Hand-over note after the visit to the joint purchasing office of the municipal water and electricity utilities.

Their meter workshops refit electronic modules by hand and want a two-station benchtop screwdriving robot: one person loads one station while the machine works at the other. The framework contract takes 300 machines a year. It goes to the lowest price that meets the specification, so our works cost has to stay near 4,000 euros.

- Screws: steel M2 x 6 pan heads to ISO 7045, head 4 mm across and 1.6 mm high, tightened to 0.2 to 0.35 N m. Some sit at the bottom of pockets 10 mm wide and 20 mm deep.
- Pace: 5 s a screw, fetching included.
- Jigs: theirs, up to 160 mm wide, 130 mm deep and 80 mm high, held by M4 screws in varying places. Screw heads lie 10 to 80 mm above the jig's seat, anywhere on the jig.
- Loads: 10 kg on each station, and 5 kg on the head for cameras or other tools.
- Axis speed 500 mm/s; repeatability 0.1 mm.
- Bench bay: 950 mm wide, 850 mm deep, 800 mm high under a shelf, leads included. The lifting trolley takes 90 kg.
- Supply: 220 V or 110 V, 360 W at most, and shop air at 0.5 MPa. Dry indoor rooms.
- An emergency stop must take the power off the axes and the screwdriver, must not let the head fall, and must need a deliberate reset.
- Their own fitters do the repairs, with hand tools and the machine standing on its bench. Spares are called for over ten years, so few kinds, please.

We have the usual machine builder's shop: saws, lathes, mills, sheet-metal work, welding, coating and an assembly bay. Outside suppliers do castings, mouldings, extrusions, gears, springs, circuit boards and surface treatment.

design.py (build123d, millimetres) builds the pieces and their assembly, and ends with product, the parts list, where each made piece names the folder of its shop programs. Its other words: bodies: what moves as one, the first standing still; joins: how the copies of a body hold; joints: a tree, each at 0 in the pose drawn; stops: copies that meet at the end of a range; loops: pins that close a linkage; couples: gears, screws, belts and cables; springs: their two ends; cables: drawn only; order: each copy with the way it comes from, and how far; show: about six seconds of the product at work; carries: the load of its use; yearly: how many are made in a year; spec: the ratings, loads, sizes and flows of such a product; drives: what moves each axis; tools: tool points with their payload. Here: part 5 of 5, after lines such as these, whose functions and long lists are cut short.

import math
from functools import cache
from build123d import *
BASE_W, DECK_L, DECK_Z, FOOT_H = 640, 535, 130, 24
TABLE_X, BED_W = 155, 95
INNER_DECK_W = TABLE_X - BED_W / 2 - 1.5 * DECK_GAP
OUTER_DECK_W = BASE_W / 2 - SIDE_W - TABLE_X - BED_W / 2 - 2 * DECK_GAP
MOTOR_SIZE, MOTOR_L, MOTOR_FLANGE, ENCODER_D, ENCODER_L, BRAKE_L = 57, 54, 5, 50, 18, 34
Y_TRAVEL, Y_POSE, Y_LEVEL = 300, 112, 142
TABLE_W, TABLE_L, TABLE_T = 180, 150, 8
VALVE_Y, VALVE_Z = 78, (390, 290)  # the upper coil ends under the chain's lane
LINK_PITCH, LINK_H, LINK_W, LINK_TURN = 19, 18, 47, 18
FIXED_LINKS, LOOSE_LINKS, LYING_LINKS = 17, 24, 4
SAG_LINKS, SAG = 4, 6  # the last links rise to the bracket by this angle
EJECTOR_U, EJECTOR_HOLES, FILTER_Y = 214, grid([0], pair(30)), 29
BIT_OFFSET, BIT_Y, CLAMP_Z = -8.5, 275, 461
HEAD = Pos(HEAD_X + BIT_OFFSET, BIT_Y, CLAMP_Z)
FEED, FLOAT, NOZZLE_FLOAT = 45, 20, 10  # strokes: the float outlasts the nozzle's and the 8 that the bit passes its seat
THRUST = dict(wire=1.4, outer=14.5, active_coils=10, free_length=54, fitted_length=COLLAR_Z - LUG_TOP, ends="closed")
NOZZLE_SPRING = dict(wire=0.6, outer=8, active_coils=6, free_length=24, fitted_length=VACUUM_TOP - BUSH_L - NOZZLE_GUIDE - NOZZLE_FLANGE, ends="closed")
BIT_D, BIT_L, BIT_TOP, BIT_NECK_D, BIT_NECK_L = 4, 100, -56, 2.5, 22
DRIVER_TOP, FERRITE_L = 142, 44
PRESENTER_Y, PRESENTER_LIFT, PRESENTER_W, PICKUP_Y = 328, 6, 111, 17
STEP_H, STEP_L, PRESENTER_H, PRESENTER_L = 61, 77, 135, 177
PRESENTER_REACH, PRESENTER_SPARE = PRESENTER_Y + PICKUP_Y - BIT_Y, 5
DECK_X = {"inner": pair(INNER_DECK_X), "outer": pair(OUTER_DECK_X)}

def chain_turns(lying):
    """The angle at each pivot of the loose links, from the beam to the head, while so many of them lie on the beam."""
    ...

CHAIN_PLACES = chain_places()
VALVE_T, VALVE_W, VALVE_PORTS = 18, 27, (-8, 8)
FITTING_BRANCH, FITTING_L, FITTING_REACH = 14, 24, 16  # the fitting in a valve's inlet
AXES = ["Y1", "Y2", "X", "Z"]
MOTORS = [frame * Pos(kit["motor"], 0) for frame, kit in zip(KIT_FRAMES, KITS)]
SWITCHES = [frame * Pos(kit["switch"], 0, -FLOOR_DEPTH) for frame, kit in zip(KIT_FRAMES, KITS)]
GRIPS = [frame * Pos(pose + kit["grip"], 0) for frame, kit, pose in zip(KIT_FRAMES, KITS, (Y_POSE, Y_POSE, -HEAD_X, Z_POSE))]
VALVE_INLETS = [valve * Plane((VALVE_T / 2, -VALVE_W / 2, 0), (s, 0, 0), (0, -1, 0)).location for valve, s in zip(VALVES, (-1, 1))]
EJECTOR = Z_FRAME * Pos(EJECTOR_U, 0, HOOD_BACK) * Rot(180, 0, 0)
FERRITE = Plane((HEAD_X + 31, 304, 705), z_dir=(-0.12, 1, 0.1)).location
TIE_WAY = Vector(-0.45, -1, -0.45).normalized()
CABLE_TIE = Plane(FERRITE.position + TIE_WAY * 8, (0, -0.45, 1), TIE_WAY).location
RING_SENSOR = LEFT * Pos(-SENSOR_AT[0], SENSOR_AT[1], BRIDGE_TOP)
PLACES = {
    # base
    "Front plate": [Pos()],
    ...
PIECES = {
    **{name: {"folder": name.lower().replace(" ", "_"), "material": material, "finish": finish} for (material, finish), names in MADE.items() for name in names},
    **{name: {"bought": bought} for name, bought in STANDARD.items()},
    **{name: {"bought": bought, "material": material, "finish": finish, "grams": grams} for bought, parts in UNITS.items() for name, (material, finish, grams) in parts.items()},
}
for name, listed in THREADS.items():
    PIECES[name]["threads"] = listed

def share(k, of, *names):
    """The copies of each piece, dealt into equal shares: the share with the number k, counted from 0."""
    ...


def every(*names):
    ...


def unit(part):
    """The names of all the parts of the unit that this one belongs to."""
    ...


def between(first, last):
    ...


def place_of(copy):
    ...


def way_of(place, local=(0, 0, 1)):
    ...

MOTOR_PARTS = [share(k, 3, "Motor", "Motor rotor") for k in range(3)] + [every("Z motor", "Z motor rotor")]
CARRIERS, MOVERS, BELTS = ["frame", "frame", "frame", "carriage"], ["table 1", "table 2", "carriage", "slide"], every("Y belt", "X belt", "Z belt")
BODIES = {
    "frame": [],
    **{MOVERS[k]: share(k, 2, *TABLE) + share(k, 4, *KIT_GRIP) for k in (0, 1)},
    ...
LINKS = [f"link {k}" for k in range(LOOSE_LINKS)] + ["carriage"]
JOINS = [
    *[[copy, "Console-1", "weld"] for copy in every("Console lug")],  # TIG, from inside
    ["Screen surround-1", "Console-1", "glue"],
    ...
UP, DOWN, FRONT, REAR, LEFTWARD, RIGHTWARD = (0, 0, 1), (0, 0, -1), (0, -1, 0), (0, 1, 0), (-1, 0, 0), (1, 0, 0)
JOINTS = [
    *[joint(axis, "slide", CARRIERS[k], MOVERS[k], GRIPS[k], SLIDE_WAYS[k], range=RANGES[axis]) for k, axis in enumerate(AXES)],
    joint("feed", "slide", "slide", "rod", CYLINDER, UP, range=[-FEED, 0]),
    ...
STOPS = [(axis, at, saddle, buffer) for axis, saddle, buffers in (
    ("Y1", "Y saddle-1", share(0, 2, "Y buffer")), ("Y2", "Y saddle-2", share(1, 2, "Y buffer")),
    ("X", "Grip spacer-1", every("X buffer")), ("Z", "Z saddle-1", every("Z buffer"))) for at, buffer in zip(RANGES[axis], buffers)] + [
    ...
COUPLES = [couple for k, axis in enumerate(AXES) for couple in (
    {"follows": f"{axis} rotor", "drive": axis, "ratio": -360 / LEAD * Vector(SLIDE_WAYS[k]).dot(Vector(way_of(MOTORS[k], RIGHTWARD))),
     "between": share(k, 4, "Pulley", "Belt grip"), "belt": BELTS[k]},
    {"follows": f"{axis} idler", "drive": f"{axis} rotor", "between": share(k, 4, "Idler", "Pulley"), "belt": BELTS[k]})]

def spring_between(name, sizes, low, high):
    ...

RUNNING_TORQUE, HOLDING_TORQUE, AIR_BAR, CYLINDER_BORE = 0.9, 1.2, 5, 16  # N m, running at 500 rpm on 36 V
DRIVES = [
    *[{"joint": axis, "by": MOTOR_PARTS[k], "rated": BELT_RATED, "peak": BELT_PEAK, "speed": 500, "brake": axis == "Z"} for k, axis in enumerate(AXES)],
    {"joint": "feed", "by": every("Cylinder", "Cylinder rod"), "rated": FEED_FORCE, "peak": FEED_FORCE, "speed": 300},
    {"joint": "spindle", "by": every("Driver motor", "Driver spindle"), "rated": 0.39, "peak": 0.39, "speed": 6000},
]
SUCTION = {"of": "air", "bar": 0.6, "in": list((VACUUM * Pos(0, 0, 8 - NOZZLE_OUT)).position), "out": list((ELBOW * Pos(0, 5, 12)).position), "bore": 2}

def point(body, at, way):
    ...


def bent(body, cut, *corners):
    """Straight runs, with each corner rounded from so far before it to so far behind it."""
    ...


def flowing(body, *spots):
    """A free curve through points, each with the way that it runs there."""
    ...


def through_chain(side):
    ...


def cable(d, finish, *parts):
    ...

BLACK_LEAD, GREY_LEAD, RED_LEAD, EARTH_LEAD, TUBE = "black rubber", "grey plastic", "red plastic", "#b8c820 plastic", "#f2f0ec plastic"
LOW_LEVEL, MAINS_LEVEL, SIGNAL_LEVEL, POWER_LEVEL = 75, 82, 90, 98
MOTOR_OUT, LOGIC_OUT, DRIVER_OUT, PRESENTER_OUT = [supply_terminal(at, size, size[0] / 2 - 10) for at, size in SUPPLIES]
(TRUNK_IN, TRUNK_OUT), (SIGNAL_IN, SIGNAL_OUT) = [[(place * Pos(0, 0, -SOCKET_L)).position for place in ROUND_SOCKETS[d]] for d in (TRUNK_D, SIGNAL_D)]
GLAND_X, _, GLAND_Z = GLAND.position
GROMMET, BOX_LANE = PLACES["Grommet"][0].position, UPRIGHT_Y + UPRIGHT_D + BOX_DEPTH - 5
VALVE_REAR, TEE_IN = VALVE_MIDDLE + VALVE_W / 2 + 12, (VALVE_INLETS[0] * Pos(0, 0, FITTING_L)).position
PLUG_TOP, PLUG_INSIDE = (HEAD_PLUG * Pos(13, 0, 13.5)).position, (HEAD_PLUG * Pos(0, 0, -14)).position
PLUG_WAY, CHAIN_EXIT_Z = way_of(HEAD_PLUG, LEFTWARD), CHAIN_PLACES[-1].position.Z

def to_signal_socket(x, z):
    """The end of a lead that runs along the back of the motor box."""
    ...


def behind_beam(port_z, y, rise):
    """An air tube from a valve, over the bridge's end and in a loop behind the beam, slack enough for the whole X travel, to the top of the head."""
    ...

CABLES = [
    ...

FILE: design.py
    cable(3, GREY_LEAD, flowing("presenter", (-45, PRESENTER_Y + PRESENTER_L, 150, 0, 1, 0)),
          flowing("frame", (-66, 546, 146, -1, 0.2, 0.3), (-120, 548, 208, -0.55, 0, 0.8), (-190, 556, 330, -0.8, 0.1, 0.6), (-250, 569, 345, -1, 0.1, 0.1), (*(GROMMET - (0, 0, 6)), 0, 0, 1)),
          bent("frame", 10, GROMMET + (0, 0, 6), (GROMMET.X, GROMMET.Y, 406), *to_signal_socket(GROMMET.X - 22, 406))),
    cable(5, BLACK_LEAD, bent("frame", 20, PRESENTER_OUT, (*PRESENTER_OUT[:2], POWER_LEVEL), (GLAND_X, 440, POWER_LEVEL), (GLAND_X, 490, GLAND_Z), (GLAND_X, 572, GLAND_Z)),
          flowing("frame", (-10, 610, 70, 0.8, 0, 0.6), (15, 600, 130, 0.1, -0.4, 1)), flowing("presenter", (20, PRESENTER_Y + PRESENTER_L, 172, 0, -1, 0))),
    # through the chain to the head
    cable(10, BLACK_LEAD, flowing("frame", (*(TRUNK_OUT - (3, 0, 0)), 0, 0, 1), (-304, 574, 428, -0.1, 0, 1), (-305, 558, 465, 0, -0.7, 0.7), (-301, 526, 480, 0.25, -1, 0)), through_chain(0)),
    cable(10, "#4a4d52 plastic", through_chain(0)[-1:], flowing("carriage", (-68, 476, 586, -0.25, -0.7, -0.7), (*PLUG_TOP, *PLUG_WAY))),
    cable(3, GREY_LEAD, flowing("frame", (*(RING_SENSOR * Pos(5, 0, 15)).position, 1, 0, 0)), through_chain(-8), flowing("carriage", (-64, 470, 582, *PLUG_WAY), (*(PLUG_TOP + (3, 0, 0)), *PLUG_WAY))),
    cable(5, BLACK_LEAD, flowing("frame", (*(TRUNK_OUT + (5, -2, 0)), 0, 0, 1), (-295, 571, 430, -0.1, 0, 1), (-296, 557, 465, 0, -0.7, 0.7), (-292, 528, 478, 0.25, -1, 0)), through_chain(8),
          flowing("carriage", (-92, 498, CHAIN_EXIT_Z + 8, -0.6, -0.2, 0.75), (-101, 470, 630, 0, -1, 0.35), (-101, 420, 642, 0, -0.8, 0.6), (-106, 385, 700, 0, -0.6, 0.8)),
          [point("carriage", (FERRITE * Pos(0, 0, z)).position, way_of(FERRITE, DOWN)) for z in (FERRITE_L, 0)]),
    cable(12, BLACK_LEAD, [point("carriage", place.position, TIE_WAY) for place in (FERRITE, CABLE_TIE)], flowing("driver", (-131, 280, 676, -0.45, -0.25, -0.85), (*(HEAD * Pos(0, 0, DRIVER_TOP + 8)).position, 0, 0, -1))),
    cable(5, BLACK_LEAD, bent("carriage", 16, PLUG_INSIDE + (0, 0, -6.5), (-147, PLUG_INSIDE.Y, PLUG_INSIDE.Z - 6.5), (-147, PLUG_INSIDE.Y, MOTORS[3].position.Z - MOTOR_SIZE / 2))),
    *[cable(3, finish, bent("carriage", 10, PLUG_INSIDE + (0, 5, z), (-125, y, PLUG_INSIDE.Z + z), (-147, y, PLUG_INSIDE.Z + z), (-147, y, MOTORS[3].position.Z - ENCODER_D / 2)))
      for finish, y, z in ((RED_LEAD, 460, 0), (GREY_LEAD, 466, -4))],
    cable(3, GREY_LEAD, bent("carriage", 12, SWITCHES[3].position, (SWITCHES[3].position.X, 412, SWITCHES[3].position.Z), (-120, PLUG_INSIDE.Y - 3, PLUG_INSIDE.Z - 3), PLUG_INSIDE + (0, -3, -3))),
    cable(3, GREY_LEAD, bent("carriage", 10, (EJECTOR * Pos(-28, 5, 7.5)).position, (-130, 484.5, 491), (-130, 460, 491), (-122, PLUG_INSIDE.Y + 3, PLUG_INSIDE.Z - 3), PLUG_INSIDE + (0, 3, -3))),
    # air
    cable(6, TUBE, flowing("frame", (*PLACES["Regulator collet"][0].position, 0, 0, 1), (410, 424, 330, 0.1, 0, 1), (382, 432, 382, -0.8, 0.4, 0.45), (*TEE_IN, 0, 1, 0))),
    cable(6, TUBE, [point("frame", (fitting * Pos(0, FITTING_REACH, FITTING_BRANCH)).position, DOWN) for fitting in VALVE_INLETS]),
    cable(4, TUBE, behind_beam(VALVE_Z[0] + VALVE_PORTS[1], 542, 0), flowing("slide", (-96, 276, 696, -0.3, -0.6, -0.75), (*(PLACES["Speed controller"][1] * Pos(0, 19, 10)).position, 0, 0, -1))),
    cable(4, TUBE, behind_beam(VALVE_Z[0] + VALVE_PORTS[0], 547, 4), flowing("slide", (-108, 272, 680, -0.3, -0.4, -0.85), (-119, 258, 610, 0, 0, -1), (*(PLACES["Speed controller"][0] * Pos(0, 19, 10)).position, 0, 0, -1))),
    cable(4, TUBE, behind_beam(VALVE_Z[1] + VALVE_PORTS[1], 552, -4)[:7], flowing("carriage", (-48, 528, 512, -0.45, -0.7, 0.55), (*(EJECTOR * Pos(0, 44, 7.5)).position, -1, 0, 0))),
    cable(4, TUBE, flowing("carriage", (*(EJECTOR * Pos(46, FILTER_Y, 7.5)).position, 0, 0, 1), (-108, 484, 620, 0, -0.05, 1), (-110, 440, 668, 0.1, -1, 0.5), (-122, 345, 690, -0.4, -1, -0.2)),
          flowing("slide", (-163, 290, 600, -0.15, -0.15, -1), (-172, 276, 470, 0, 0, -1), (*PLACES["Elbow collet"][0].position, 0, 0, -1))),
]


# ================================================================ order of assembly
def fit(copies, local=UP, travel=60):
    """Steps that bring copies in from a direction of their own frames; those that come the same way share a step."""
    ways = {}
    for copy in copies:
        ways.setdefault(tuple(way_of(place_of(copy), local)), []).append(copy)
    return [{"put": some, "from": list(way), "travel": travel} for way, some in ways.items()]


def bring(copies, way, travel=60):
    return [{"put": copies, "from": list(way), "travel": travel}]


def bench(name, *steps):
    return [{"group": name, "steps": [step for some in steps for step in some]}]


def built(name, way, travel, *steps):
    """A group that is built on the bench, and then brought in."""
    return bench(name, *steps) + bring(["@" + name], way, travel)


def start(copies):
    return [{"put": copies}]


def laid(copies, how):
    return [{"put": [copy], "in_place": how} for copy in copies]


def kit_steps(k):
    """Home switch, motor and idler of one belt axis."""
    mine, out, back = lambda *names: share(k, 4, *names), way_of(MOTORS[k]), way_of(MOTORS[k], DOWN)
    return [
        *fit(mine("Home switch")), *fit(mine("Switch screw")),
        *built(f"{AXES[k]} motor", back, 120, start(MOTOR_PARTS[k]), fit(mine("Pulley")), fit(mine("Pulley set screw"))), *fit(mine("Motor screw")),
        *built(f"{AXES[k]} tensioner", out, 80, start(mine("Tension block")), fit(mine(*unit("Idler")), RIGHTWARD), fit(mine("Idler pin"))),
    ]


def belt_steps(k):
    """The belt goes over the pulley while the tensioner is still free on the floor; the lock screws follow."""
    return laid([BELTS[k]], "threaded") + fit(share(k, 4, "Tension washer")) + fit(share(k, 4, "Tension screw"))


def grip_steps(k):
    mine = lambda name: share(k, 4, name)
    return built(f"{AXES[k]} grip", way_of(GRIPS[k], DOWN), 60, start(mine("Belt grip")), fit(mine("Flag"), FRONT), fit(mine("Belt plate"), REAR), fit(mine("Belt screw")))


def earth_steps(k):
    return fit(share(k, 4, "Earth stud"), DOWN) + fit(share(k, 5, "Toothed washer"), travel=15) + fit(share(k, 4, "Earth nut"), travel=15)


def socket_steps(k):
    return fit(share(k, 2, "Trunk socket", "Trunk plug")) + fit(share(k, 2, "Signal socket", "Signal plug")) + fit(share(k, 2, "Trunk nut", "Signal nut"), travel=20)


def tilted_in(copy, x, width):
    """A deck section goes in from the rear: tilted, with the edge that meets a Y bed under the table."""
    away, tilt = math.copysign(1, x) * (1 if abs(x) > TABLE_X else -1), 22
    slide = [round(25 * away * math.cos(math.radians(tilt)), 2), 0, round(25 * math.sin(math.radians(tilt)), 2)]
    return [{"put": [copy], "turn": {"at": [x - away * width / 2, 0, DECK_Z], "axis": list(REAR), "angle": -away * tilt}, "path": [slide, [0, 0, 7], [0, 600, 0]]}]


def slid_on(blocks, travel):
    return [step for copy in blocks for step in fit([copy], LEFTWARD, travel)]


def y_unit(k):
    """A Y unit is built on the bench, and then dowelled and screwed to the front plate."""
    mine = lambda *names: share(k, 2, *names)
    bars = [step for n in (2 * k, 2 * k + 1) for step in built(f"stop bar {n + 1}", UP, 60, start(share(n, 4, "Stop bar")), fit(share(n, 4, "Y buffer")))]
    return built(
        f"{AXES[k]} unit", REAR, 600, start(mine("Y bed")), fit(mine("Y rail")), fit(mine("Y rail screw")), slid_on(mine("Y block")[::-1], 220), kit_steps(k),
        built(f"{AXES[k]} saddle", UP, 60, start(mine("Y saddle")), grip_steps(k), fit(mine("Y grip screw"))), fit(mine("Y block screw")), belt_steps(k), bars, fit(mine("Stop bar screw")),
        fit(share(2 * k, 4, "Y end plate"), LEFTWARD), fit(mine("Y cover")), fit(share(2 * k + 1, 4, "Y end plate"), RIGHTWARD), fit(mine("Y end screw")),
        fit(mine("Fixture plate")), fit(mine("Fixture screw"))) + fit(share(k, 4, "Bed dowel")) + fit(share(k, 4, "Bed screw") + mine("Y draw screw"))


# Service, with the machine on its feet: the console comes off by the six screws in its cheeks, and uncovers the decks' screws and the Y draw screws. The decks then tilt out,
# and every unit on the tray is unscrewed from above; a Y unit lifts out with its motor once its dowels are pulled. The X draw screw is reached through the right upright,
# that of Z from below, and their lock screws from behind. Belts, blocks and switches lie under covers that are unscrewed and drawn out endwise.
ORDER = [
    # frame: each part is screwed on as it comes
    *start(every("Front plate")), *[step for k, side in enumerate(("Left side", "Right side")) for step in bring(every(side), REAR, 600) + fit(share(k, 4, "Side screw"))], *y_unit(0), *y_unit(1),
    *built("rear plate", REAR, 60, start(every("Rear plate")), fit(["Toothed washer-5"]), fit(every("Earth screw"))), *fit(share(1, 2, "Bed dowel")), *fit(share(1, 2, "Side screw", "Bed screw")),
    # electrics: the tray is fitted out on the bench, and its leads are connected from above before the decks go in
    *built("floor", DOWN, 80, start(every("Floor")), fit(every("Tray standoff"), DOWN),
           built("tray", UP, 40, start(every("Tray")), fit(every("Board standoff"), DOWN), earth_steps(0), earth_steps(1), fit(every(*between("Motor supply", "Terminal block"))),
                 fit(every("Gear screw")), fit(every("Controller board")), fit(every("Board screw"))), fit(every("Tray screw"))),
    *fit(every("Floor screw", "Foot")),
    *built("rear panel", REAR, 80, start(every("Rear panel")), earth_steps(2), fit(every("Mains inlet", "Cable gland")), fit(every("Fan"), DOWN), fit(every("Inlet screw", "Fan screw")),
           fit(every("Panel nut", "Gland nut")), socket_steps(0)),
    *fit(every("Rear panel screw")),
    # bridge
    *fit(every("Upright dowel")), *bring(every("Left upright"), LEFTWARD), *fit(share(0, 2, "Upright bolt")),
    *built("beam", RIGHTWARD, 750, start(every("Beam")), fit(every("Beam dowel")), fit(every("X rail")), fit(every("X rail screw")), slid_on(every("X block")[::-1], 560), kit_steps(2),
           bench("X saddle", start(every("X saddle")), fit(every("Arm dowel")), fit(every("Grip spacer"), DOWN), fit(every("Spacer screw")), grip_steps(2), fit(every("X grip screw"))),
           [{"put": ["@X saddle"], "path": [[130, 0, 0], [0, -100, 0]]}],  # the grip passes behind the blocks from the side
           fit(every("X block screw")), belt_steps(2), bring(every("Top strip"), UP), fit(every("Strip screw"))),
    *fit(share(0, 2, "Beam bolt")), *bring(every("Right upright"), RIGHTWARD), *fit(share(1, 2, "Upright bolt", "Beam bolt")), *fit(every("X draw screw")), *fit(every("X buffer"), travel=20),
    *bring(every("Left cap", "Right cap"), UP), *fit(every("Cap screw")),
    *bring(every("Cover block"), FRONT), *bring(every("Beam cover"), FRONT), *fit(every("Beam cover screw")),
    *fit(every("Box spacer")),
    *built("motor box", REAR, 80, start(every("Motor box")), laid(every("Grommet"), "opened"), fit(every("Edge grommet"), DOWN), socket_steps(1)), *fit(every("Box screw")),
    *fit(every("Ring sensor")), *fit(every("Sensor screw")), *fit(every("Chain run")), *fit(every("Chain foot screw")),
    *bring(every(*unit("Regulator")), RIGHTWARD), *fit(every("Regulator screw")),
    *[step for valve, fitting in (("Feed valve", "Air tee"), ("Suction valve", "Air elbow")) for step in built(valve, REAR, 80, start(every(*unit(valve))), fit(every(fitting)))],
    *fit(every("Valve screw")),
    # Z unit
    *built("Z body", FRONT, 180, start(every("Z body")), fit(every("Z rail")), fit(every("Z rail screw")), kit_steps(3)), *fit(every("Z mount screw")),
    *slid_on(every("Z block")[::-1], 245),
    *built("Z saddle", FRONT, 60, start(every("Z saddle")), grip_steps(3), fit(every("Z grip screw"))), *fit(every("Z block screw")), *belt_steps(3),
    *built("Z motor cover", REAR, 120, start(every("Z motor cover")), fit(every("Head plug")), fit(every("Head plug nut")), fit(every(*unit("Vacuum generator"))), fit(every("Generator screw")),
           bring(every("Chain bracket"), RIGHTWARD), fit(every("Bracket screw"))),
    *built("Z top plate", UP, 80, start(every("Z top plate")), fit(every("Buffer spacer")), fit(["Z buffer-2"])),
    *built("Z bottom plate", DOWN, 60, start(every("Z bottom plate")), fit(["Z buffer-1"])),
    *fit(every("Z end screw", "Z draw screw")), *fit(every("Z cover")), *fit(every("Z cover screw")),
    *fit(every("Z plate")), *fit(every("Z plate screw")),
    *laid(every("Chain link", "Chain end"), "opened"), *fit(every("Chain head screw")), *fit(every("Chain nut"), travel=15),
    # head
    *built("head", FRONT, 100, start(every("Tool plate")), fit(every("Tool plate dowel", "Head dowel")), fit(every("Feed rail")), fit(every("Feed rail screw")), bring(every("Feed block"), UP, 80),
           built("driver slide", FRONT, 60, start(every("Thrust lug")), fit(every("Lug bush")), bring(every("Slide plate"), REAR), fit(every("Lug screw")), fit(every("Clamp dowel"))), fit(every("Slide screw")),
           bring(every("Driver clamp"), FRONT), fit(every("Clamp screw")),
           fit(every("Thrust spring")), fit(every("Thrust post"), travel=90), fit(every("Post washer")), fit(every("Post screw")),
           built("cylinder", UP, 40, start(every("Cylinder bracket")), fit(every("Cylinder", "Cylinder rod")), fit(every("Cylinder nut"), DOWN), fit(every("Rod nut"), DOWN), fit(every("Speed controller"))),
           fit(every("Cylinder bracket screw")), bring(every("Nozzle bracket"), FRONT), fit(every("Nozzle bracket screw")),
           [{"put": every(*unit("Driver case")), "path": [[0, 0, 35], [0, -80, 0]]}], bring(every("Clamp cap"), FRONT), fit(every("Pinch screw")),
           built("nozzle", DOWN, 80, start(every("Vacuum body")), fit(every("Nozzle"), travel=80), fit(every("Nozzle spring")), fit(every("Bit bush")), bring(every(*unit("Vacuum elbow")), LEFTWARD)),
           fit(every("Nozzle set screw"))),
    *fit(every("Tool plate screw")), *bring(every("Ferrite"), UP), *laid(every("Cable tie"), "tied"),
    # decks, presenter and console
    *[step for k, copy in enumerate(every("Outer deck")) for step in tilted_in(copy, DECK_X["outer"][k], OUTER_DECK_W) + fit(share(k + 2, 8, "Deck screw") + share(k + 6, 8, "Deck screw"))],
    *[step for k, deck in enumerate(("Left inner deck", "Right inner deck")) for step in (
        bench(deck, start(every(deck)), bring(share(k, 2, "Slot nut"), REAR, 40)) + tilted_in("@" + deck, DECK_X["inner"][k], INNER_DECK_W) + fit(share(k, 8, "Deck screw") + share(k + 4, 8, "Deck screw")))],
    *built("presenter", UP, 60, start(every(*unit("Presenter case"))), fit(every("Presenter shoe"), DOWN), fit(every("Shoe screw"))), *fit(every("Thumb washer")), *fit(every("Thumb screw")),
    *built("console", FRONT, 120, start(every("Console")), bring(["Console lug-1"], LEFTWARD), bring(["Console lug-2"], RIGHTWARD), fit(every("Screen stud"), DOWN), earth_steps(3),
           fit(every("Touchscreen"), DOWN, 15), fit(every("Screen nut"), travel=15), fit(every("Screen surround")),
           *[fit(every(*unit(name))) for name in ("Stop switch", "Start switch", "Power switch")], fit(every("Button nut", "Power nut"), travel=35)),
    *bring(["Console cheek-1"], LEFTWARD), *bring(["Console cheek-2"], RIGHTWARD), *fit(every("Console screw")),
]


def traverse(x_from, x_to, seconds, **tables):
    """A move of the carriage, with the chain rolling along; each table goes from its first value to its second."""
    count, drawn = math.ceil(abs(x_to - x_from) / (2 * LINK_PITCH)), chain_turns(LYING_LINKS)
    moves = []
    for part in [n / count for n in range(1, count + 1)]:
        x = x_from + (x_to - x_from) * part
        turns = chain_turns(LYING_LINKS + x / (2 * LINK_PITCH))
        chain = {f"chain {k}": turns[k] - drawn[k] for k in range(1, LOOSE_LINKS) if k != LOOSE_LINKS - SAG_LINKS}
        moves.append({"move": {"X": x, **{name: a + (b - a) * part for name, (a, b) in tables.items()}, **chain}, "seconds": seconds / count, "steady": True})
    return moves


def drive_screw(turned):
    return [{"move": {"Z": WORK_Z}, "seconds": 0.35}, {"move": {"feed": -FEED, "spindle": turned}, "seconds": 0.5}, {"move": {"feed": 0, "Z": 0}, "seconds": 0.35}]


PICK_X, PICK_Z, WORK_X, WORK_Y, WORK_Z = -HEAD.position.X, -67, 380, BIT_Y - Y_POSE, -85
PICK = [{"move": {"Z": PICK_Z}, "seconds": 0.3}, {"move": {"Z": 0}, "seconds": 0.3}]
SHOW = [
    {"move": {"presenter": -PRESENTER_REACH}, "seconds": 0.4},  # set by hand before the run
    *traverse(0, PICK_X, 0.5, Y1=(0, WORK_Y)), *PICK, *traverse(PICK_X, 0, 0.5), *drive_screw(1440),
    *traverse(0, PICK_X, 0.5, Y1=(WORK_Y, 0), Y2=(0, WORK_Y)), *PICK, *traverse(PICK_X, WORK_X, 0.5), *drive_screw(2880),
    *traverse(WORK_X, 0, 0.8, Y2=(WORK_Y, 0)),
]

product = {
    "name": "Two-station benchtop screwdriving robot",
    "yearly": 300,
    "pieces": PIECES,
    "bodies": BODIES,
    "joins": JOINS,
    "joints": JOINTS,
    "stops": [{"joint": name, "at": at, "between": [first, second]} for name, at, first, second in STOPS],
    "loops": [{"between": [LINKS[0], "frame"], "at": list(CHAIN_PLACES[0].position), "axis": list(REAR)}],
    "couples": COUPLES,
    "springs": [spring_between("Thrust spring", THRUST, "driver", "rod"), spring_between("Nozzle spring", NOZZLE_SPRING, "nozzle", "slide")],
    "drives": DRIVES,
    "tools": [{"on": "Bit-1", "at": list((HEAD * Pos(0, 0, BIT_TOP - BIT_L)).position), "payload_kg": 5},
              *[{"on": copy, "at": list((place_of(copy) * Pos(0, 0, TABLE_T)).position), "payload_kg": 10} for copy in every("Fixture plate")]],
    "carries": [{"on": [copy], "newtons": 100} for copy in every("Fixture plate")],
    "cables": CABLES,
    "order": ORDER,
    "show": SHOW,
    "spec": {"grams": 80000, "volts": 220, "watts": 360, "flows": [SUCTION], "loads": [{"in": "Cylinder-1", "bar": AIR_BAR}]},
}
